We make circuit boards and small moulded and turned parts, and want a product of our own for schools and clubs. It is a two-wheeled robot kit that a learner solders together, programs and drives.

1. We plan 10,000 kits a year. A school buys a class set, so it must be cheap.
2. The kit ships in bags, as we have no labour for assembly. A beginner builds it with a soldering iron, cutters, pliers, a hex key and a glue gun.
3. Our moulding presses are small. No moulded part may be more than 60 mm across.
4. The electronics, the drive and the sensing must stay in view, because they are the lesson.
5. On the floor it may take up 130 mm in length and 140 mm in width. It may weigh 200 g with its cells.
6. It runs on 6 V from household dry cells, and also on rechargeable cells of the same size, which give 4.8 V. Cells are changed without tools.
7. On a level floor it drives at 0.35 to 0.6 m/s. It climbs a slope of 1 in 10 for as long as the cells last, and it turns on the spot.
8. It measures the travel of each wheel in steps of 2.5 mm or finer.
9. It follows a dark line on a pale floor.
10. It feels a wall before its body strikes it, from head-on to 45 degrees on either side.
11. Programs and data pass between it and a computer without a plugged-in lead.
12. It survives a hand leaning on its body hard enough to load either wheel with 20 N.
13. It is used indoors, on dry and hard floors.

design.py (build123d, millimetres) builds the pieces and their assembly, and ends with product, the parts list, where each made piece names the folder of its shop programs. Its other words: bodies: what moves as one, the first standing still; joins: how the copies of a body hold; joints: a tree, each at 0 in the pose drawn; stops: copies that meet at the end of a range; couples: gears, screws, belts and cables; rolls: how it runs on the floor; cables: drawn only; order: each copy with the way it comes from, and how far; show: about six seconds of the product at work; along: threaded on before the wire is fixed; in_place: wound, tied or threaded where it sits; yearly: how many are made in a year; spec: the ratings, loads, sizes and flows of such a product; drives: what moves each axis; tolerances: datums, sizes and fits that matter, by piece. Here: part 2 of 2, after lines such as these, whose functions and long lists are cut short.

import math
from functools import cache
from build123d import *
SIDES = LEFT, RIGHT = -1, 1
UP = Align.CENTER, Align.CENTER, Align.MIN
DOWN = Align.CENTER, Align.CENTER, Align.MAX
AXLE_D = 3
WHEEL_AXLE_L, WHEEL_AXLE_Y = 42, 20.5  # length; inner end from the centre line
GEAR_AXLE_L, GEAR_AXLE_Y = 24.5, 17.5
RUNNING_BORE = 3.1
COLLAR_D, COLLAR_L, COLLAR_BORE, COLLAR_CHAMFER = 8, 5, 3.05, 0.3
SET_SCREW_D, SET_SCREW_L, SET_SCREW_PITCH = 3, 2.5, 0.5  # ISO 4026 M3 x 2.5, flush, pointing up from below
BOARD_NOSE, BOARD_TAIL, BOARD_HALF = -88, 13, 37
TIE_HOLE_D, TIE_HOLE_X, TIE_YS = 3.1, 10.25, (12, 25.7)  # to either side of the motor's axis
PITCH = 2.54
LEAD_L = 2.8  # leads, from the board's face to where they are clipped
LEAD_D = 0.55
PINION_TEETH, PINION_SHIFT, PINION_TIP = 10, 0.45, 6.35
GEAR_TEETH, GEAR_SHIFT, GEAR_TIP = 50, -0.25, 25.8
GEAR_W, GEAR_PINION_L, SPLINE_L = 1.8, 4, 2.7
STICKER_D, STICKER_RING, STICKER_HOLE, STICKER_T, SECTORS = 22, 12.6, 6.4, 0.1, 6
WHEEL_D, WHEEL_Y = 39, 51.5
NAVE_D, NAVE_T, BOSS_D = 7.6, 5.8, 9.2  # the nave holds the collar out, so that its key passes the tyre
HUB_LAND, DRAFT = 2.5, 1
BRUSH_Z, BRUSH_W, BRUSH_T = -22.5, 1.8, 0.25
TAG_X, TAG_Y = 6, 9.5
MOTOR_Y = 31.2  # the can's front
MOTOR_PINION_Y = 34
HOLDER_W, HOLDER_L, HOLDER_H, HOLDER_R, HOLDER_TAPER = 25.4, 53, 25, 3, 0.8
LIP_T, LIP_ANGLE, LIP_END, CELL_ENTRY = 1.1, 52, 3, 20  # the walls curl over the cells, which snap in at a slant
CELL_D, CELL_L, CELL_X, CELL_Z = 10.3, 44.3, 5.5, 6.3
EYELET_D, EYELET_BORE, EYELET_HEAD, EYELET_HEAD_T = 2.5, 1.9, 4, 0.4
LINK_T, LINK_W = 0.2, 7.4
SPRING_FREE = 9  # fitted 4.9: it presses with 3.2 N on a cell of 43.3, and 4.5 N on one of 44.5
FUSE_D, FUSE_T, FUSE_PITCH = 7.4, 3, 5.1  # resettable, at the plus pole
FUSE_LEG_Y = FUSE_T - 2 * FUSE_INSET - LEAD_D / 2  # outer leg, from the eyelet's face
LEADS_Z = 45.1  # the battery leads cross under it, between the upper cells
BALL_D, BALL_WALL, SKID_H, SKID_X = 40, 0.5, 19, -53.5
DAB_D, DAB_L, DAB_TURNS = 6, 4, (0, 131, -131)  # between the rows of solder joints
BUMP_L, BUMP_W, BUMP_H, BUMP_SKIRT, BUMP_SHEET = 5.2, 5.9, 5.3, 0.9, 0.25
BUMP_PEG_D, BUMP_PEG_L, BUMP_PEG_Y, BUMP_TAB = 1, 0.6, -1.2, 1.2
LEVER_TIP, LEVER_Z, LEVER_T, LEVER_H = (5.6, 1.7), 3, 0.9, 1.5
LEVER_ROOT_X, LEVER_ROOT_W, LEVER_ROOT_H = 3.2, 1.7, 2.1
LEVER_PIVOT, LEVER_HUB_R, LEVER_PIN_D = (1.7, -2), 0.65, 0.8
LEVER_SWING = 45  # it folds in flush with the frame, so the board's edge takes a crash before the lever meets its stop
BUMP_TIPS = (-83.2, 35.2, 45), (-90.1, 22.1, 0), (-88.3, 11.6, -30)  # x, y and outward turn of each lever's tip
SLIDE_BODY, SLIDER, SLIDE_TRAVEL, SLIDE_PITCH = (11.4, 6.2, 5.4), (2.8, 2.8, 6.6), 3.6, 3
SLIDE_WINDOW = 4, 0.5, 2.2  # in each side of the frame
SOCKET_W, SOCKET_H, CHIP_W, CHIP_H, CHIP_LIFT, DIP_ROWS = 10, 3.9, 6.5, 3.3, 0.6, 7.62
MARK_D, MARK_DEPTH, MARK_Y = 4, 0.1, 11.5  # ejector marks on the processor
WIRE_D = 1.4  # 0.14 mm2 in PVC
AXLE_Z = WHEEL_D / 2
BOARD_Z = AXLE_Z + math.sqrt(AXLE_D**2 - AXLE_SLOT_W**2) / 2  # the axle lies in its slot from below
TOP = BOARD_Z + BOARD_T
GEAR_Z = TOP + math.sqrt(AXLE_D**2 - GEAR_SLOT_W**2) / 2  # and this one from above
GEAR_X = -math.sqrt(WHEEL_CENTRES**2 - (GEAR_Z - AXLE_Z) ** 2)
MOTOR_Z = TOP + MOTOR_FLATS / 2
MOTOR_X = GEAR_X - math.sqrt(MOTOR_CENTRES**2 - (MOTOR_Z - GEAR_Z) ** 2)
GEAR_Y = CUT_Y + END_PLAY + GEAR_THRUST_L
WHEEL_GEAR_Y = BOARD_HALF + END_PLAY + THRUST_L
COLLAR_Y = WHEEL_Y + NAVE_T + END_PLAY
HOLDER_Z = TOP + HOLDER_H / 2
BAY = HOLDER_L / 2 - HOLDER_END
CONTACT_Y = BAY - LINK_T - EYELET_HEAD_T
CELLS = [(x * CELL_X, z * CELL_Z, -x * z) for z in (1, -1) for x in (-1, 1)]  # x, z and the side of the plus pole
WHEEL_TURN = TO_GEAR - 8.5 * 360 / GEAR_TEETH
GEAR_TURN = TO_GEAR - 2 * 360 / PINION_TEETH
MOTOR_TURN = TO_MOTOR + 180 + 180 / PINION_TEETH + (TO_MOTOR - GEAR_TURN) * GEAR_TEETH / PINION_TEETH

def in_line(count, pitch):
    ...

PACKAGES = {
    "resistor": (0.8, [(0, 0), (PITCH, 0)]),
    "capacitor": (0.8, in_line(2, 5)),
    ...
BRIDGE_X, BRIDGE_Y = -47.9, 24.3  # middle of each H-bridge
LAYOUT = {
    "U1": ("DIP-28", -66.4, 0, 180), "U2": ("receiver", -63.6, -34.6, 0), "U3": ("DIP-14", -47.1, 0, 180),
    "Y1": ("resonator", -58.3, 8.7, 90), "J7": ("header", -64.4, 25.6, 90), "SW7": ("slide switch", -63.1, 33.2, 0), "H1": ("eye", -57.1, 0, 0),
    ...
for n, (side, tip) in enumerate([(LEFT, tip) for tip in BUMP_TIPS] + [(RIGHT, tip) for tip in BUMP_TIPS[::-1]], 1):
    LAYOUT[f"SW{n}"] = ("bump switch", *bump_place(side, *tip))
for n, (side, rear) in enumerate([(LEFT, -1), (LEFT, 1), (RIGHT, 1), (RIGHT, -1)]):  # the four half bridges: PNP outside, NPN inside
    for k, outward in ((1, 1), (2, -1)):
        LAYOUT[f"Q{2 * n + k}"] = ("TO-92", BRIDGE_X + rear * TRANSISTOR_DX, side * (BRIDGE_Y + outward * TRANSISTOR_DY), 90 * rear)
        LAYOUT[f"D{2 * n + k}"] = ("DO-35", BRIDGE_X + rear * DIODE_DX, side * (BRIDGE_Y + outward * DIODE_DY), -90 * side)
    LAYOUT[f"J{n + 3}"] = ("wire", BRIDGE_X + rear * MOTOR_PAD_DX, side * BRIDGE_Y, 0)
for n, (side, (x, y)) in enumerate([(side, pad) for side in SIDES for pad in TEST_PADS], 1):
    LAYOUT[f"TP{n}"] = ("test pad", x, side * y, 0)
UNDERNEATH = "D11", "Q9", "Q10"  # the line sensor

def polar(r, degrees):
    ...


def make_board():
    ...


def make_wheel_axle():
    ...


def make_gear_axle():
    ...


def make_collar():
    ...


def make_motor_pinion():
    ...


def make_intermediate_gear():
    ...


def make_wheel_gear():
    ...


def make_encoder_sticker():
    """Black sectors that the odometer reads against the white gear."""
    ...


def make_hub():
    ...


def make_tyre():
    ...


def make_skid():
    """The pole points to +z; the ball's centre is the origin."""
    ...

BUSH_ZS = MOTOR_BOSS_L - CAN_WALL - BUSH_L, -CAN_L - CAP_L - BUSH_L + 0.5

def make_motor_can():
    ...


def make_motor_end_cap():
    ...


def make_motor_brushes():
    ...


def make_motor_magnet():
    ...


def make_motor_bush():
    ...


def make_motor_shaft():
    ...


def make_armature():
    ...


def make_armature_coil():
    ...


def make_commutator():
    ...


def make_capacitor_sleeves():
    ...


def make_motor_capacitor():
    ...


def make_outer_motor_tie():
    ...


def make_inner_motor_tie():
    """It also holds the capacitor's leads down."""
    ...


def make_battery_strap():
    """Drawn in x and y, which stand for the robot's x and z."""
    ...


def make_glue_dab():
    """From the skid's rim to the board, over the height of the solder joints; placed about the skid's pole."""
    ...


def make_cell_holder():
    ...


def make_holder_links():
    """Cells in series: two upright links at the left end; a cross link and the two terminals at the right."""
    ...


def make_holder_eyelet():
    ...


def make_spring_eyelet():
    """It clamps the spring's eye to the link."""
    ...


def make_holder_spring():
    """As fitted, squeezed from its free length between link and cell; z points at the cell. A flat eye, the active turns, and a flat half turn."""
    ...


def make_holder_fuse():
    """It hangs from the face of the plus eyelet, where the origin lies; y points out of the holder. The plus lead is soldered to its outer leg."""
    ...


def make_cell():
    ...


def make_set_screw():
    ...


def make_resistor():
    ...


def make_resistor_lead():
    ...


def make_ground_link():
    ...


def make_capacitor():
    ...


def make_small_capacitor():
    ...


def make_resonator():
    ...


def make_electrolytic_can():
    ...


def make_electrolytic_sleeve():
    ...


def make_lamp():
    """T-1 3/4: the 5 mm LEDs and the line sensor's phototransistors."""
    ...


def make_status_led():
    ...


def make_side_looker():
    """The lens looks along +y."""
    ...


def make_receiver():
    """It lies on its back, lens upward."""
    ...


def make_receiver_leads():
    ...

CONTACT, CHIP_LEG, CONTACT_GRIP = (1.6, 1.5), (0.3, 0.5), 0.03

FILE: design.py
def socket(package):
    places = PACKAGES[package][1]
    length = len(places) / 2 * PITCH
    with BuildPart() as body:
        Box(SOCKET_W, length, SOCKET_H, align=UP)
        with Locations(*[(0, k * (length / 4 - 0.5), 0) for k in (-1, 1)]):
            Box(3.6, length / 2 - 3, SOCKET_H, align=UP, mode=Mode.SUBTRACT)
        with Locations((0, length / 2)):
            Cylinder(1, SOCKET_H, align=UP, mode=Mode.SUBTRACT)
        with Locations(*places):
            Box(*CONTACT, SOCKET_H, align=UP, mode=Mode.SUBTRACT)
    return body.part


def socket_contacts(package):
    with BuildPart() as contacts:
        with Locations(*PACKAGES[package][1]):
            Box(*CONTACT, SOCKET_H - 0.3, align=UP)
            Cylinder(LEAD_D / 2, LEAD_L, align=DOWN)
        with Locations(*[(x, y, 1) for x, y in PACKAGES[package][1]]):
            Box(CHIP_LEG[0] - CONTACT_GRIP, CHIP_LEG[1], SOCKET_H, align=UP, mode=Mode.SUBTRACT)
    return contacts.part


def chip(package):
    length = len(PACKAGES[package][1]) / 2 * PITCH + 0.4
    middle = SOCKET_H + CHIP_LIFT + CHIP_H / 2
    with BuildPart() as body:
        with BuildSketch(Plane.XY.offset(middle)):
            Rectangle(CHIP_W, length)
        extrude(amount=CHIP_H / 2, both=True, taper=7)
        with Locations((0, length / 2, middle + CHIP_H / 2)):  # index notch
            Cylinder(1.4, 1.6, mode=Mode.SUBTRACT)
        with Locations((-1.9, length / 2 - 3, middle + CHIP_H / 2)):  # pin 1
            Cylinder(0.55, 0.3, mode=Mode.SUBTRACT)
    return body.part


def chip_legs(package):
    middle, (thick, wide) = SOCKET_H + CHIP_LIFT + CHIP_H / 2, CHIP_LEG
    places = PACKAGES[package][1]
    with BuildPart() as legs:
        with Locations(*[(x, y, 1) for x, y in places]):
            Box(thick, wide, SOCKET_H, align=UP)
        with Locations(*[(x, y, middle) for x, y in places]):
            Box(thick, 1.4, middle - SOCKET_H, align=DOWN)
        reach = (DIP_ROWS + thick - CHIP_W) / 2
        with Locations(*[(math.copysign((CHIP_W + reach) / 2, x), y, middle) for x, y in places]):
            Box(reach, 1.4, thick)
    return legs.part


def make_processor_socket():
    return socket("DIP-28")


def make_processor_socket_contacts():
    return socket_contacts("DIP-28")


def make_processor():
    with BuildPart() as body:
        add(chip("DIP-28"))
        with Locations(*[(0, k * MARK_Y, SOCKET_H + CHIP_LIFT + CHIP_H) for k in (-1, 1)]):
            Cylinder(MARK_D / 2, MARK_DEPTH, align=DOWN, mode=Mode.SUBTRACT)
    return body.part


def make_processor_legs():
    return chip_legs("DIP-28")


def make_gate_socket():
    return socket("DIP-14")


def make_gate_socket_contacts():
    return socket_contacts("DIP-14")


def make_gate_chip():
    return chip("DIP-14")


def make_gate_chip_legs():
    return chip_legs("DIP-14")


LEVER_ARM_L = LEVER_TIP[1] + LEVER_ROOT_W / 2 - LEVER_PIVOT[1]


def lever_room():
    """What the lever sweeps as its post folds back; the rear wall is its stop."""
    with BuildSketch(Plane.XY.offset(LEVER_Z)) as room:
        with Locations(Location(LEVER_PIVOT, LEVER_SWING)):
            Circle(LEVER_HUB_R + 0.1)
            with Locations((-LEVER_HUB_R - 0.02, 0)):
                Rectangle(BUMP_W, LEVER_ARM_L + 0.4, align=(Align.MIN, Align.MIN))
    return room.sketch


def make_bump_switch_body():
    with BuildPart() as body:
        with Locations((-BUMP_SHEET / 2, 0, BUMP_SKIRT)):
            Box(BUMP_L - BUMP_SHEET, BUMP_W - 2 * BUMP_SHEET, BUMP_H - BUMP_SKIRT, align=UP)
        with Locations(Location((-BUMP_L / 2, BUMP_PEG_Y, LEVER_Z), (0, 90, 0))):  # locating peg
            Cylinder(BUMP_PEG_D / 2, 2 * BUMP_PEG_L)
        extrude(lever_room(), LEVER_ROOT_H / 2 + 0.05, both=True, mode=Mode.SUBTRACT)
        with Locations((*LEVER_PIVOT, LEVER_Z)):
            Cylinder(LEVER_PIN_D / 2 + 0.02, LEVER_ROOT_H + 1.4, mode=Mode.SUBTRACT)
    return body.part


def make_bump_switch_frame():
    places = PACKAGES["bump switch"][1]
    with BuildPart() as frame:
        with BuildSketch() as outline:
            Rectangle(BUMP_L, BUMP_W)
            fillet(outline.vertices().group_by(Axis.X)[-1], BUMP_SHEET)
            with Locations((-BUMP_SHEET, 0)):
                Rectangle(BUMP_L, BUMP_W - 2 * BUMP_SHEET, mode=Mode.SUBTRACT)
        extrude(amount=BUMP_H)
        with Locations(*[(BUMP_L / 2, k * BUMP_W / 2, LEVER_Z) for k in (-1, 1)]):  # windows round both front corners; the bar between them keeps the lever in
            Box(BUMP_L + 0.4, BUMP_W - 1.2, LEVER_ROOT_H + 0.3, mode=Mode.SUBTRACT)
        with Locations((BUMP_L / 2, 0)):
            Box(2 * BUMP_SHEET, BUMP_W - 2, 2 * BUMP_SKIRT, mode=Mode.SUBTRACT)
        with BuildSketch(Plane.XZ):  # each side narrows to a tab at the rear
            rear = -BUMP_L / 2
            for k, edge in ((1, BUMP_H), (-1, 0)):
                tab = LEVER_Z + k * BUMP_TAB / 2
                Polygon(*[(rear, tab), (rear + BUMP_TAB, tab + k * BUMP_TAB), (rear + BUMP_TAB, edge), (rear, edge)][::k], align=None)
        extrude(amount=BUMP_W, both=True, mode=Mode.SUBTRACT)
        with Locations(*[(x, math.copysign(BUMP_W - BUMP_SHEET, y) / 2) for x, y in places[2:]]):  # solder legs
            Box(0.7, BUMP_SHEET, LEAD_L, align=DOWN)
        with Locations(*[(x, y, BUMP_SKIRT) for x, y in places[:2]]):  # contacts
            Box(BUMP_SHEET, 0.7, BUMP_SKIRT + LEAD_L, align=DOWN)
    return frame.part


def make_bump_lever():
    (pivot_x, _), (tip_x, tip_y) = LEVER_PIVOT, LEVER_TIP
    with BuildPart() as lever:
        with BuildSketch(Plane.XY.offset(LEVER_Z)):  # the arm across the front, and the post's root
            with Locations(LEVER_PIVOT):
                Circle(LEVER_HUB_R)
                Rectangle(2 * LEVER_HUB_R, LEVER_ARM_L, align=(Align.CENTER, Align.MIN))
            with Locations((pivot_x, tip_y)):
                Rectangle(LEVER_ROOT_X - pivot_x, LEVER_ROOT_W, align=(Align.MIN, Align.CENTER))
        extrude(amount=LEVER_ROOT_H / 2, both=True)
        with BuildSketch(Plane.XY.offset(LEVER_Z)):  # post
            with Locations(((pivot_x + tip_x) / 2, tip_y)):
                SlotOverall(tip_x - pivot_x, LEVER_T)
        extrude(amount=LEVER_H / 2, both=True)
        with Locations((*LEVER_PIVOT, LEVER_Z)):
            Cylinder(LEVER_PIN_D / 2, LEVER_ROOT_H + 1.2)
    return lever.part


def make_power_switch_body():
    length, width, high = SLIDE_BODY
    with BuildPart() as body:
        Box(length, width, high, align=UP)
        fillet(body.edges().filter_by(Axis.X).group_by(Axis.Z)[-1], 0.4)
        with Locations((0, 0, high)):
            Box(SLIDER[0] + SLIDE_TRAVEL, SLIDER[1] + 0.1, 1, mode=Mode.SUBTRACT)
        with Locations((0, 0, high - 0.5)):
            Box(SLIDER[0] + SLIDE_TRAVEL + 3, SLIDER[1] + 1.5, 1.6, align=DOWN, mode=Mode.SUBTRACT)
        with Locations(*[(0, k * width / 2, high / 2) for k in (-1, 1)]):
            Box(*SLIDE_WINDOW, align=UP, mode=Mode.SUBTRACT)
        with Locations(*PACKAGES["slide switch"][1]):
            Box(0.8, 0.4, LEAD_L, align=DOWN)
    return body.part


def make_power_slider():
    """At OFF, toward +x."""
    under = SLIDE_BODY[2] - 0.55
    with BuildPart() as slider:
        with Locations((SLIDE_TRAVEL / 2, 0, under)):
            Box(SLIDER[0], SLIDER[1], SLIDER[2] + 0.55, align=UP)
            Box(SLIDER[0] + 2.8, SLIDER[1] + 1.4, 1.5, align=DOWN)
        with Locations(*[(SLIDE_TRAVEL / 2 + x, 0, SLIDE_BODY[2] + SLIDER[2]) for x, _ in in_line(4, 0.6)]):  # grip
            Box(0.25, SLIDER[1], 0.4, mode=Mode.SUBTRACT)
    return slider.part


# ---- Places


def outward(side, x, y, z, turn=None):
    """A piece whose z points out to that side and whose x stands at this turn; without a turn, its y points up."""
    across, up = polar(1, 90 + 90 * side if turn is None else turn)
    return Plane((x, side * y, z), x_dir=(across, 0, up), z_dir=(0, side, 0)).location


def on_board(ref):
    _, x, y, turn = LAYOUT[ref]
    return Location((x, y, BOARD_Z), (0, 0, turn)) * Rot(180, 0, 0) if ref in UNDERNEATH else Location((x, y, TOP), (0, 0, turn))


def of_package(package):
    return sorted((ref for ref in LAYOUT if LAYOUT[ref][0] == package), key=lambda ref: (len(ref), ref))


STATORS = [outward(side, MOTOR_X, MOTOR_Y, MOTOR_Z) for side in SIDES]
ROTORS = [outward(side, MOTOR_X, MOTOR_Y, MOTOR_Z, MOTOR_TURN) for side in SIDES]
GEARS = [outward(side, GEAR_X, GEAR_Y, GEAR_Z, GEAR_TURN) for side in SIDES]
WHEELS = [outward(side, 0, WHEEL_Y, AXLE_Z, WHEEL_TURN) for side in SIDES]
COLLARS = [outward(side, 0, COLLAR_Y, AXLE_Z, -90) for side in SIDES]
SET_SCREW = Location((AXLE_D / 2 + SET_SCREW_L, 0, COLLAR_L / 2), (0, 90, 0))

# Pieces that are soldered in, with the references that they stand for
SOLDERED = {
    "Processor socket contacts": ["U1"], "Gate socket contacts": ["U3"], "Bump switch frame": of_package("bump switch"), "Resistor lead": of_package("resistor"),
    "Capacitor": of_package("capacitor"), "Small capacitor": of_package("small capacitor"), "Resonator": ["Y1"], "Power switch body": ["SW7"],
    "Electrolytic can": of_package("electrolytic"), "Receiver leads": ["U2"], "Odometer emitter": ["D13", "D14"], "Odometer detector": ["Q11", "Q12"],
    "Infrared LED": ["D10"], "Status LED": ["D12"], "Red LED": ["D15", "D16", "D11"], "Line detector": ["Q9", "Q10"], "Ground link": ["W1"],
}


def copies(piece, name):
    return [on_board(ref) * piece for ref in SOLDERED[name]]


def lead_pair(starts, way, ends, half_turns, splay):
    """Two leads that leave their terminals (point, direction), wind round each other along a way, and part again."""
    middle = Spline(*way)
    steps = max(round(middle.length / 3), 4 * half_turns)
    across, frames = Vector(starts[0][0]) - Vector(starts[1][0]), []
    for k in range(steps + 1):
        along = middle % (k / steps)
        across = (across - along * across.dot(along)).normalized()
        frames.append((middle @ (k / steps), along, across))
    _, along, across = frames[-1]
    apart = Vector(ends[0][0]) - Vector(ends[1][0])
    twist = math.pi * half_turns
    twist += (math.atan2(apart.dot(along.cross(across)), apart.dot(across)) - twist + math.pi) % math.tau - math.pi
    pair = []
    for hand, start, end in zip((1, -1), starts, ends):
        points = [Vector(start[0])]
        for k, (centre, along, across) in enumerate(frames):
            turn = twist * k / steps
            points.append(centre + (across * math.cos(turn) + along.cross(across) * math.sin(turn)) * hand * splay)
        points.append(Vector(end[0]))
        headings = [Vector(start[1]), *((b - p).normalized() + (p - a).normalized() for a, p, b in zip(points, points[1:], points[2:])), Vector(end[1])]
        pair.append([["chassis", [round(v, 2) for v in p], [round(v, 3) for v in h.normalized()]] for p, h in zip(points, headings)])
    return [{"d": WIRE_D, "finish": finish, "through": through} for finish, through in zip(("#c42848 plastic", "black plastic"), pair)]


def pad(ref, heading):
    return (*LAYOUT[ref][1:3], TOP), (0, 0, heading)


def motor_tags(side):
    return [((MOTOR_X + k * TAG_X, side * (MOTOR_Y + BRUSH_Z), MOTOR_Z + TAG_Y), (-k * 0.7, -side * 0.2, 0.7)) for k in (-1, 1)]


# The leads' ways; the tightest bend has a radius of 4
LEFT_MOTOR_WAY = [(-26, -9, 44.5), (-27, -9.5, 51), (-34, -10, 53), (-40.5, -13.5, 45), (-47, -22.5, 35.5), (BRIDGE_X, -BRIDGE_Y, 30)]
RIGHT_MOTOR_WAY = [(-32.5, 8, 45), (-39.5, 11.5, 51), (-49, 15, 52), (-55, 19.5, 45), (-51, 23.3, 36.5), (-48.7, 24, 30)]
BATTERY_WAY = [(-20, 0, 28), (-23.5, 0.5, 38), (-21.5, 3, 47.5), (-14, 11, 52), (-5.5, 14.5, 51.5), (0, 10, 47.5), (0, 3, LEADS_Z), (0, -3, LEADS_Z), (2.5, -9, 47.5),
               (10, -14, 49), (15.5, -11.5, 46), (16.3, -2, 41), (15, 10, 36), (15.5, 22, 33.5), (13, 31, 35.5), (9, 31.5, 38.5)]
PLUS, MINUS = [Vector(x, HOLDER_L / 2 + EYELET_HEAD_T, HOLDER_Z + z) for x, z, _ in CELLS[:2]]
TERMINALS = [(PLUS + Vector(FUSE_PITCH + LEAD_D / 2, FUSE_LEG_Y, 0.8), (-1, -0.3, 0.1)), (MINUS, (-0.4, -1, -0.2))]  # the plus lead ends at the fuse

if __name__ == "__main__":
    can, end_cap, brushes, magnet, bush = make_motor_can(), make_motor_end_cap(), make_motor_brushes(), make_motor_magnet(), make_motor_bush()
    shaft, armature, coil, commutator = make_motor_shaft(), make_armature(), make_armature_coil(), make_commutator()
    disc, sleeves, outer_tie, inner_tie = make_motor_capacitor(), make_capacitor_sleeves(), make_outer_motor_tie(), make_inner_motor_tie()
    wheel_axle, gear_axle, collar, set_screw = make_wheel_axle(), make_gear_axle(), make_collar(), make_set_screw()
    pinion, gear, sticker, wheel_gear, hub, tyre = make_motor_pinion(), make_intermediate_gear(), make_encoder_sticker(), make_wheel_gear(), make_hub(), make_tyre()
    eyelet, spring_eyelet, spring, cell = make_holder_eyelet(), make_spring_eyelet(), make_holder_spring(), make_cell()
    dab, lamp, side_looker = make_glue_dab(), make_lamp(), make_side_looker()
    assembly = Compound(children=[
        Pos(0, 0, BOARD_Z) * make_board(),  # Board-1
        *[outward(side, 0, WHEEL_AXLE_Y, AXLE_Z) * wheel_axle for side in SIDES],  # Wheel axle
        *[outward(side, GEAR_X, GEAR_AXLE_Y, GEAR_Z) * gear_axle for side in SIDES],  # Gear axle
        *[place * gear for place in GEARS],  # Intermediate gear
        *[place * Pos(0, 0, -STICKER_T) * sticker for place in GEARS],  # Encoder sticker
        *[outward(side, 0, WHEEL_GEAR_Y, AXLE_Z, WHEEL_TURN) * wheel_gear for side in SIDES],  # Wheel gear
        *[place * hub for place in WHEELS],  # Hub
        *[place * tyre for place in WHEELS],  # Tyre
        *[place * collar for place in COLLARS],  # Collar
        *[place * SET_SCREW * set_screw for place in COLLARS],  # Set screw
        *[place * can for place in STATORS],  # Motor can
        *[place * end_cap for place in STATORS],  # Motor end cap
        *[place * brushes for place in STATORS],  # Motor brushes
        *[place * Rot(0, 0, turn) * magnet for place in STATORS for turn in (0, 180)],  # Motor magnet
        *[place * Pos(0, 0, z) * bush for place in STATORS for z in BUSH_ZS],  # Motor bush
        *[place * disc for place in STATORS],  # Motor capacitor
        *[place * sleeves for place in STATORS],  # Capacitor sleeves
        *[place * shaft for place in ROTORS],  # Motor shaft
        *[place * armature for place in ROTORS],  # Armature
        *[place * Rot(0, 0, turn) * coil for place in ROTORS for turn in (0, 120, 240)],  # Armature coil
        *[place * commutator for place in ROTORS],  # Commutator
        *[place * Pos(0, 0, MOTOR_PINION_Y - MOTOR_Y) * pinion for place in ROTORS],  # Motor pinion
        *[outward(side, MOTOR_X, TIE_YS[0], MOTOR_Z) * inner_tie for side in SIDES],  # Inner motor tie
        *[outward(side, MOTOR_X, TIE_YS[1], MOTOR_Z) * outer_tie for side in SIDES],  # Outer motor tie
        Pos(0, 0, HOLDER_Z) * make_cell_holder(),  # Cell holder-1
        Pos(0, 0, HOLDER_Z) * make_holder_links(),  # Holder links-1
        *[outward(plus, x, HOLDER_L / 2, HOLDER_Z + z) * eyelet for x, z, plus in CELLS],  # Holder eyelet
        *[outward(-plus, x, HOLDER_L / 2, HOLDER_Z + z) * spring_eyelet for x, z, plus in CELLS],  # Spring eyelet
        *[outward(plus, x, LINK_T - BAY, HOLDER_Z + z) * spring for x, z, plus in CELLS],  # Holder spring
        Pos(*PLUS) * make_holder_fuse(),  # Holder fuse-1
        *[outward(plus, x, CONTACT_Y - CELL_L, HOLDER_Z + z) * cell for x, z, plus in CELLS],  # Cell
        Rot(90, 0, 0) * make_battery_strap(),  # Battery strap-1
        Location((SKID_X, 0, BALL_D / 2), (180, 0, 0)) * make_skid(),  # Skid-1
        *[Location((SKID_X, 0, 0), (0, 0, turn)) * dab for turn in DAB_TURNS],  # Glue dab
        on_board("U1") * make_processor_socket(),  # Processor socket-1
        on_board("U1") * make_processor_socket_contacts(),  # Processor socket contacts-1
        on_board("U1") * make_processor(),  # Processor-1
        on_board("U1") * make_processor_legs(),  # Processor legs-1
        on_board("U3") * make_gate_socket(),  # Gate socket-1
        on_board("U3") * make_gate_socket_contacts(),  # Gate socket contacts-1
        on_board("U3") * make_gate_chip(),  # Gate chip-1
        on_board("U3") * make_gate_chip_legs(),  # Gate chip legs-1
        *copies(make_bump_switch_frame(), "Bump switch frame"),  # Bump switch frame
        *copies(make_bump_switch_body(), "Bump switch frame"),  # Bump switch body
        *copies(make_bump_lever(), "Bump switch frame"),  # Bump lever
        on_board("SW7") * make_power_switch_body(),  # Power switch body-1
        on_board("SW7") * make_power_slider(),  # Power slider-1
        *copies(make_resistor(), "Resistor lead"),  # Resistor
        *copies(make_resistor_lead(), "Resistor lead"),  # Resistor lead
        *copies(make_capacitor(), "Capacitor"),  # Capacitor
        *copies(make_small_capacitor(), "Small capacitor"),  # Small capacitor
        *copies(make_electrolytic_can(), "Electrolytic can"),  # Electrolytic can
        *copies(make_electrolytic_sleeve(), "Electrolytic can"),  # Electrolytic sleeve
        on_board("Y1") * make_resonator(),  # Resonator-1
        on_board("U2") * make_receiver(),  # Receiver-1
        on_board("U2") * make_receiver_leads(),  # Receiver leads-1
        *copies(side_looker, "Odometer emitter"),  # Odometer emitter
        *copies(side_looker, "Odometer detector"),  # Odometer detector
        *copies(lamp, "Infrared LED"),  # Infrared LED
        *copies(lamp, "Red LED"),  # Red LED
        *copies(lamp, "Line detector"),  # Line detector
        on_board("D12") * make_status_led(),  # Status LED-1
        on_board("W1") * make_ground_link(),  # Ground link-1
    ])


def named(name, count, unit=1):
    """The copies of a piece in one unit that holds so many of them."""
    return [f"{name}-{(unit - 1) * count + k + 1}" for k in range(count)]


def bought(name, material, finish, grams, **more):
    return {"bought": name, "material": material, "finish": finish, "grams": grams, **more}


def stator(n):
    return [f"{name}-{n}" for name in ("Motor can", "Motor end cap", "Motor brushes", "Motor capacitor", "Capacitor sleeves")] + named("Motor magnet", 2, n) + named("Motor bush", 2, n)


def rotor(n):
    return [f"{name}-{n}" for name in ("Motor shaft", "Armature", "Commutator")] + named("Armature coil", 3, n)


MOTOR = "small brushed DC motor 130, 6 V, 7000 rpm, 0.5 A stalled, with 100 nF suppression capacitor"
HOLDER = f"battery holder 4 x AAA, 2 x 2, 53 x 25 x 25, leads, 6 V, with springs of free length {SPRING_FREE}, 4 N fitted, and a resettable fuse at the plus pole, 0.9 A held, 1.8 A trip"
BUMP = "detector switch with sprung side lever, 6 x 5, through-hole, 0.35 N"
SLIDE = "slide switch SPDT, 11.4 x 6.2, 2 A"
RESISTOR = "film resistor 0207, 0.25 W, formed upright"
ELCO = "electrolytic capacitor 220 uF 25 V, 6.3 x 11"
RECEIVER = "infrared receiver SFH5110-36"
HANDS = (1, "left", LEFT), (2, "right", RIGHT)
BUMPS = list(enumerate(of_package("bump switch"), 1))
RATIO = GEAR_TEETH / PINION_TEETH
WITH_IT = {"Processor socket contacts": ["Processor socket"], "Gate socket contacts": ["Gate socket"], "Bump switch frame": ["Bump switch body", "Bump lever"], "Resistor lead": ["Resistor"],
           "Power switch body": ["Power slider"], "Electrolytic can": ["Electrolytic sleeve"], "Receiver leads": ["Receiver"]}
ABOVE, BELOW = [0, 0, 1], [0, 0, -1]

# A wall dead ahead folds the two leading levers until the board's nose meets it
BUMP_TRAVEL = BOARD_NOSE - BUMP_TIPS[1][0]
CRANK = Vector(*LEVER_TIP) - Vector(LEVER_T / 2, 0) - Vector(*LEVER_PIVOT)
BUMP_FOLD = math.degrees(math.acos((CRANK.X - BUMP_TRAVEL) / CRANK.length) - math.atan2(CRANK.Y, CRANK.X))

product = {
    "name": "ASURO two-wheeled circuit-board robot",
    "yearly": 10000,
    "pieces": {
        "Board": {"folder": "board", "material": "FR4", "finish": "#1f4a7a plastic"},
        "Wheel axle": {"folder": "wheel_axle", "material": "brass C360", "finish": "brass"},
        "Gear axle": {"folder": "gear_axle", "material": "brass C360", "finish": "brass"},
        "Collar": {"folder": "collar", "material": "brass C360", "finish": "brass"},
        "Motor pinion": {"folder": "motor_pinion", "material": "acetal (POM)", "finish": "white plastic"},
        "Intermediate gear": {"folder": "intermediate_gear", "material": "PA6", "finish": "#eeeee6 plastic"},
        "Wheel gear": {"folder": "wheel_gear", "material": "acetal (POM)", "finish": "white plastic"},
        "Encoder sticker": {"folder": "encoder_sticker", "material": "PET", "finish": "black plastic"},
        "Hub": {"folder": "hub", "material": "PA6", "finish": "black plastic"},
        "Tyre": {"folder": "tyre", "material": "rubber NR", "finish": "black rubber"},
        "Skid": {"folder": "skid", "material": "ABS", "finish": "white plastic"},
        "Set screw": {"bought": "ISO4026 M3x2.5"},
        "Motor can": bought(MOTOR, "steel", "#c4c487 paint", 5.2),
        "Motor end cap": bought(MOTOR, "nylon", "#e4e2cf plastic", 1),
        "Motor brushes": bought(MOTOR, "phosphor bronze", "tin", 0.1, flexible=True),
        "Motor magnet": bought(MOTOR, "ferrite", "#38383a plastic", 2),
        "Motor bush": bought(MOTOR, "sintered bronze", "bronze", 0.2),
        "Motor capacitor": bought(MOTOR, "ceramic", "#cf7a42 plastic", 0.1),  # its sleeved leads are soldered to the tags
        "Capacitor sleeves": bought(MOTOR, "glass braid", "#f3efe0 plastic", 0.1),
        "Motor shaft": bought(MOTOR, "steel", "steel", 0.9),
        "Armature": bought(MOTOR, "electrical steel", "steel", 3.8),
        "Armature coil": bought(MOTOR, "copper", "copper", 0.6),
        "Commutator": bought(MOTOR, "copper", "copper", 0.2),
        "Inner motor tie": bought("cable tie 2.5 x 100, nylon, 80 N", "pa66", "#dfe0d2 plastic", 0.3, flexible=True),
        "Outer motor tie": bought("cable tie 2.5 x 100, nylon, 80 N", "pa66", "#dfe0d2 plastic", 0.3, flexible=True),
        "Battery strap": bought("hook-and-loop strap, back to back, 6 x 120, nylon", "pa66", "black plastic", 0.3, flexible=True),
        "Cell holder": bought(HOLDER, "PP", "white plastic", 6.5),
        "Holder links": bought(HOLDER, "steel, nickel plated", "nickel", 0.6),
        "Holder eyelet": bought(HOLDER, "brass", "brass", 0.1),
        "Spring eyelet": bought(HOLDER, "brass", "brass", 0.1),
        "Holder spring": bought(HOLDER, "spring steel, nickel plated", "nickel", 0.13, flexible=True),
        "Holder fuse": bought(HOLDER, "epoxy, copper leads", "#e0aa30 plastic", 0.5),
        "Cell": {"bought": "CELL AAA", "finish": "#4a3c8c paint", "grams": 11.5},
        "Glue dab": bought("hot-melt glue", "EVA", "#e8e4d0 plastic", 0.07),
        "Processor socket": bought("DIP socket, 28 pins, 7.62 wide", "PBT", "black plastic", 1.2),
        "Processor socket contacts": bought("DIP socket, 28 pins, 7.62 wide", "phosphor bronze", "tin", 0.5),
        "Processor": bought("microcontroller ATmega8L-8PU", "epoxy", "#333436 plastic", 1.6),
        "Processor legs": bought("microcontroller ATmega8L-8PU", "copper", "tin", 0.5),
        "Gate socket": bought("DIP socket, 14 pins, 7.62 wide", "PBT", "black plastic", 0.6),
        "Gate socket contacts": bought("DIP socket, 14 pins, 7.62 wide", "phosphor bronze", "tin", 0.25),
        "Gate chip": bought("quad AND gate CD4081BE", "epoxy", "#333436 plastic", 0.75),
        "Gate chip legs": bought("quad AND gate CD4081BE", "copper", "tin", 0.25),
        "Bump switch frame": bought(BUMP, "steel, tinned", "tin", 0.12),
        "Bump switch body": bought(BUMP, "PPS", "#333436 plastic", 0.15),
        "Bump lever": bought(BUMP, "POM", "black plastic", 0.02),
        "Power switch body": bought(SLIDE, "steel, tinned", "blackened steel", 1),
        "Power slider": bought(SLIDE, "POM", "black plastic", 0.15),
        "Resistor": bought(RESISTOR, "ceramic", "#6b9fd4 plastic", 0.08),
        "Resistor lead": bought(RESISTOR, "copper, tinned", "tin", 0.04),
        "Capacitor": bought("ceramic capacitor 100 nF 50 V, pitch 5", "ceramic, copper leads", "#e0aa30 plastic", 0.15),
        "Small capacitor": bought("ceramic capacitor 4.7 nF 50 V, pitch 2.5", "ceramic, copper leads", "#e0aa30 plastic", 0.12),
        "Electrolytic can": bought(ELCO, "can with tinned copper leads", "aluminium", 0.55),
        "Electrolytic sleeve": bought(ELCO, "PET", "black plastic", 0.05),
        "Resonator": bought("ceramic resonator 8 MHz, three leads", "ceramic, copper leads", "#cf7a42 plastic", 0.3),
        "Receiver": bought(RECEIVER, "epoxy", "black plastic", 0.3),
        "Receiver leads": bought(RECEIVER, "copper, tinned", "tin", 0.05),
        "Odometer emitter": bought("side-looking infrared LED IRL80A, 950 nm, 1.2 V, 6 mA, 0.007 W", "epoxy, copper leads", "#d9a48e plastic", 0.12),
        "Odometer detector": bought("side-looking phototransistor LPT80A", "epoxy, copper leads", "clear", 0.12),
        "Infrared LED": bought("infrared LED SFH415-U, 5 mm", "epoxy, copper leads", "black plastic", 0.25),
        "Red LED": bought("red LED, 5 mm, 20 mA", "epoxy, copper leads", "#c8143c plastic", 0.25),
        "Line detector": bought("phototransistor SFH300, 5 mm", "epoxy, copper leads", "clear", 0.25),
        "Status LED": bought("red and green LED, 3 mm, common cathode", "epoxy, copper leads", "#d8d8d4 plastic", 0.12),
        "Ground link": bought("tinned copper wire link, 0.55", "copper, tinned", "tin", 0.04),
    },
    # The running bores have the usual band of a moulding, centred on their size, so that their play leaves the teeth in mesh
    "tolerances": {name: {"features": [{"at": [0, 0, z], "d": RUNNING_BORE, "size": [-0.05, 0.05]}]}
                   for name, z in (("Intermediate gear", GEAR_W), ("Wheel gear", GEAR_W), ("Hub", NAVE_T - HUB_LAND / 2))},
    "bodies": {
        "chassis": ["Board-1"],
        **{f"{hand} wheel": [f"Hub-{n}", f"Tyre-{n}", f"Wheel gear-{n}"] for n, hand, _ in HANDS},
        **{f"{hand} gear": [f"Intermediate gear-{n}", f"Encoder sticker-{n}"] for n, hand, _ in HANDS},
        **{f"{hand} rotor": rotor(n) + [f"Motor pinion-{n}"] for n, hand, _ in HANDS},
        **{f"bump lever {n}": [f"Bump lever-{n}"] for n, _ in BUMPS},
        "slider": ["Power slider-1"],
    },
    "joins": [
        *[[copy, "Board-1", "solder"] for name in ("Wheel axle", "Gear axle") for copy in named(name, 2)],
        *[[copy, "Board-1", "solder"] for name, refs in SOLDERED.items() for copy in named(name, len(refs))],
        # The chips plug into sprung contacts, and pull out again
        ["Processor legs-1", "Processor socket contacts-1", "press"], ["Gate chip legs-1", "Gate socket contacts-1", "press"],
        *[join for n, _, _ in HANDS for join in (
            [f"Motor pinion-{n}", f"Motor shaft-{n}", "press"], [f"Wheel gear-{n}", f"Hub-{n}", "press"],
            [f"Tyre-{n}", f"Hub-{n}", "press"],  # stretched over the flange into the channel
            [f"Encoder sticker-{n}", f"Intermediate gear-{n}", "glue"],
            [f"Motor can-{n}", "Board-1", "glue"],  # a little, run in once the mesh is set and the ties are tight
            *[[f"{tie} motor tie-{n}", held, "tie"] for tie in ("Inner", "Outer") for held in (f"Motor can-{n}", "Board-1")])],
        ["Battery strap-1", "Board-1", "tie"], ["Battery strap-1", "Cell holder-1", "tie"],
        *[[cell, "Cell holder-1", "snap"] for cell in named("Cell", len(CELLS))],  # held by their springs and the strap as much as by the walls
        *[[dab, held, "glue"] for dab in named("Glue dab", len(DAB_TURNS)) for held in ("Board-1", "Skid-1")],
    ],
    "joints": [
        *[{"name": f"{hand} {what}", "type": "hinge", "on": "chassis", "moves": f"{hand} {what}", "at": [x, side * y, z], "axis": [0, -1, 0]}
          for _, hand, side in HANDS for what, x, y, z in (("wheel", 0, WHEEL_Y, AXLE_Z), ("gear", GEAR_X, GEAR_Y, GEAR_Z), ("rotor", MOTOR_X, MOTOR_Y, MOTOR_Z))],
        *[{"name": f"bump {n}", "type": "hinge", "on": "chassis", "moves": f"bump lever {n}", "at": (on_board(ref) * Pos(*LEVER_PIVOT, LEVER_Z)).position,
           "axis": ABOVE, "range": [0, LEVER_SWING]} for n, ref in BUMPS],
        {"name": "power", "type": "slide", "on": "chassis", "moves": "slider", "at": (on_board("SW7") * Pos(0, 0, SLIDE_BODY[2])).position, "axis": [-1, 0, 0], "range": [0, SLIDE_TRAVEL]},
    ],
    "stops": [
        *[{"joint": f"bump {n}", "at": at, "between": [f"Bump lever-{n}", f"Bump switch {part}-{n}"]} for n, _ in BUMPS for at, part in ((0, "frame"), (LEVER_SWING, "body"))],
        *[{"joint": "power", "at": at, "between": ["Power slider-1", "Power switch body-1"]} for at in (0, SLIDE_TRAVEL)],
    ],
    "couples": [couple for n, hand, _ in HANDS for couple in (
        {"follows": f"{hand} gear", "drive": f"{hand} wheel", "ratio": -RATIO, "between": [f"Intermediate gear-{n}", f"Wheel gear-{n}"]},
        {"follows": f"{hand} rotor", "drive": f"{hand} gear", "ratio": -RATIO, "between": [f"Motor pinion-{n}", f"Intermediate gear-{n}"]})],
    # On the 4.7 V that its bridge leaves, a motor runs free at 5,500 rpm, and gives 0.5 mN m for good and 2 mN m stalled; the 25:1 train passes 80%.
    "drives": [{"joint": f"{hand} wheel", "by": [f"Motor can-{n}", f"Armature-{n}"], "rated": 0.01, "peak": 0.04, "speed": 1320} for n, hand, _ in HANDS],
    "rolls": {"along": [-1, 0, 0], "wheels": [[f"{hand} wheel", f"Tyre-{n}"] for n, hand, _ in HANDS]},
    # Rails: BAT, four AAA cells, 6 V (4.8 V rechargeable), 0.85 A with both motors stalled, through the holder's fuse, which trips at 1.8 A, and the battery pair to J1 and J2, then through SW7, the only stop;
    #   VCC, 5.2 V behind D9 (a jumper on J7 bridges it for rechargeable cells), for all below; VIR, through R11, 2 mA, for the receiver U2.
    # Left motor, 0.4 A stalled: bridge Q1 to Q4, rated 0.8 A, by its twisted pair from J3 and J4. Right motor: bridge Q5 to Q8, from J5 and J6.
    # On the board, without cables: odometers Q11 and Q12 to ADC1 and ADC0; line sensor Q9 and Q10 to ADC3 and ADC2; bump switches to ADC4 and INT1;
    #   supply divider to ADC5; receiver to RXD; infrared LED between OC2 and TXD.
    "cables": [
        *lead_pair(motor_tags(LEFT), LEFT_MOTOR_WAY, [pad("J3", -1), pad("J4", -1)], 2, WIRE_D / 2),
        *lead_pair(motor_tags(RIGHT), RIGHT_MOTOR_WAY, [pad("J5", -1), pad("J6", -1)], 5, WIRE_D / 2),
        *lead_pair([pad("J1", 1), pad("J2", 1)], BATTERY_WAY, TERMINALS, 4, WIRE_D / 2),
    ],

    "order": [
        {"put": ["Board-1"]},
        {"put": named("Wheel axle", 2), "from": BELOW, "travel": 10},
        {"put": named("Gear axle", 2), "from": ABOVE, "travel": 15},
        *[{"put": [f"{part}-{n}" for part in (name, *WITH_IT.get(name, []))], "from": BELOW if ref in UNDERNEATH else ABOVE, "travel": 18}
          for name, refs in SOLDERED.items() for n, ref in enumerate(refs, 1)],
        *[{"put": [f"{name}-1", f"{name} legs-1"], "from": ABOVE, "travel": 15} for name in ("Processor", "Gate chip")],
        *[step for n, hand, side in HANDS for step in (
            {"group": f"{hand} gear", "steps": [{"put": [f"Intermediate gear-{n}"]}, {"put": [f"Encoder sticker-{n}"], "from": [0, -side, 0], "travel": 5}]},
            {"put": [f"@{hand} gear"], "from": [0, side, 0], "travel": 32},
            {"group": f"{hand} motor", "steps": [{"put": stator(n) + rotor(n)}, {"put": [f"Motor pinion-{n}"], "from": [0, side, 0], "travel": 10}]},
            {"put": [f"@{hand} motor"], "path": [[-1.4, 0, 0.6], [0, 0, 30]]},
            {"put": [f"Inner motor tie-{n}", f"Outer motor tie-{n}"], "in_place": "tied"},
            {"group": f"{hand} wheel", "steps": [{"put": [f"Hub-{n}"]}, {"put": [f"Tyre-{n}"], "from": [0, side, 0], "travel": 20}, {"put": [f"Wheel gear-{n}"], "from": [0, -side, 0], "travel": 10}]},
            {"put": [f"@{hand} wheel"], "from": [0, side, 0], "travel": 30},
            {"group": f"{hand} collar", "steps": [{"put": [f"Collar-{n}"]}, {"put": [f"Set screw-{n}"], "from": BELOW, "travel": 6}]},
            {"put": [f"@{hand} collar"], "from": [0, side, 0], "travel": 10})],
        {"group": "battery", "steps": [
            {"put": ["Cell holder-1", "Holder links-1", "Holder fuse-1", *[copy for name in ("Holder eyelet", "Spring eyelet", "Holder spring") for copy in named(name, len(CELLS))]]},
            *[{"put": [f"Cell-{n}"], "from": [-x / CELL_X * math.tan(math.radians(CELL_ENTRY)), 0, z / CELL_Z], "travel": 15} for n, (x, z, _) in enumerate(CELLS, 1)]]},
        {"put": ["@battery"], "from": ABOVE, "travel": 30},
        {"put": ["Battery strap-1"], "in_place": "tied"},
        {"put": named("Glue dab", len(DAB_TURNS)), "from": BELOW, "travel": 10},  # laid molten, and the skid is set into them
        {"put": ["Skid-1"], "from": BELOW, "travel": 15},
    ],
    "show": [
        {"move": {"power": SLIDE_TRAVEL}, "seconds": 0.5},
        {"light": True, "seconds": 0.3},
        {"move": {"roll": 150}, "seconds": 1.8},
        {"move": {"roll": 150 + BUMP_TRAVEL, "bump 2": BUMP_FOLD, "bump 5": BUMP_FOLD}, "seconds": 0.3},
        {"move": {"roll": 150, "bump 2": 0, "bump 5": 0}, "seconds": 0.3},
        {"move": {"roll": -40}, "seconds": 1.9},
        {"move": {"roll": 0}, "seconds": 0.9},
    ],
    "spec": {"size": [117, 122, None], "grams": 165, "volts": 6},
}
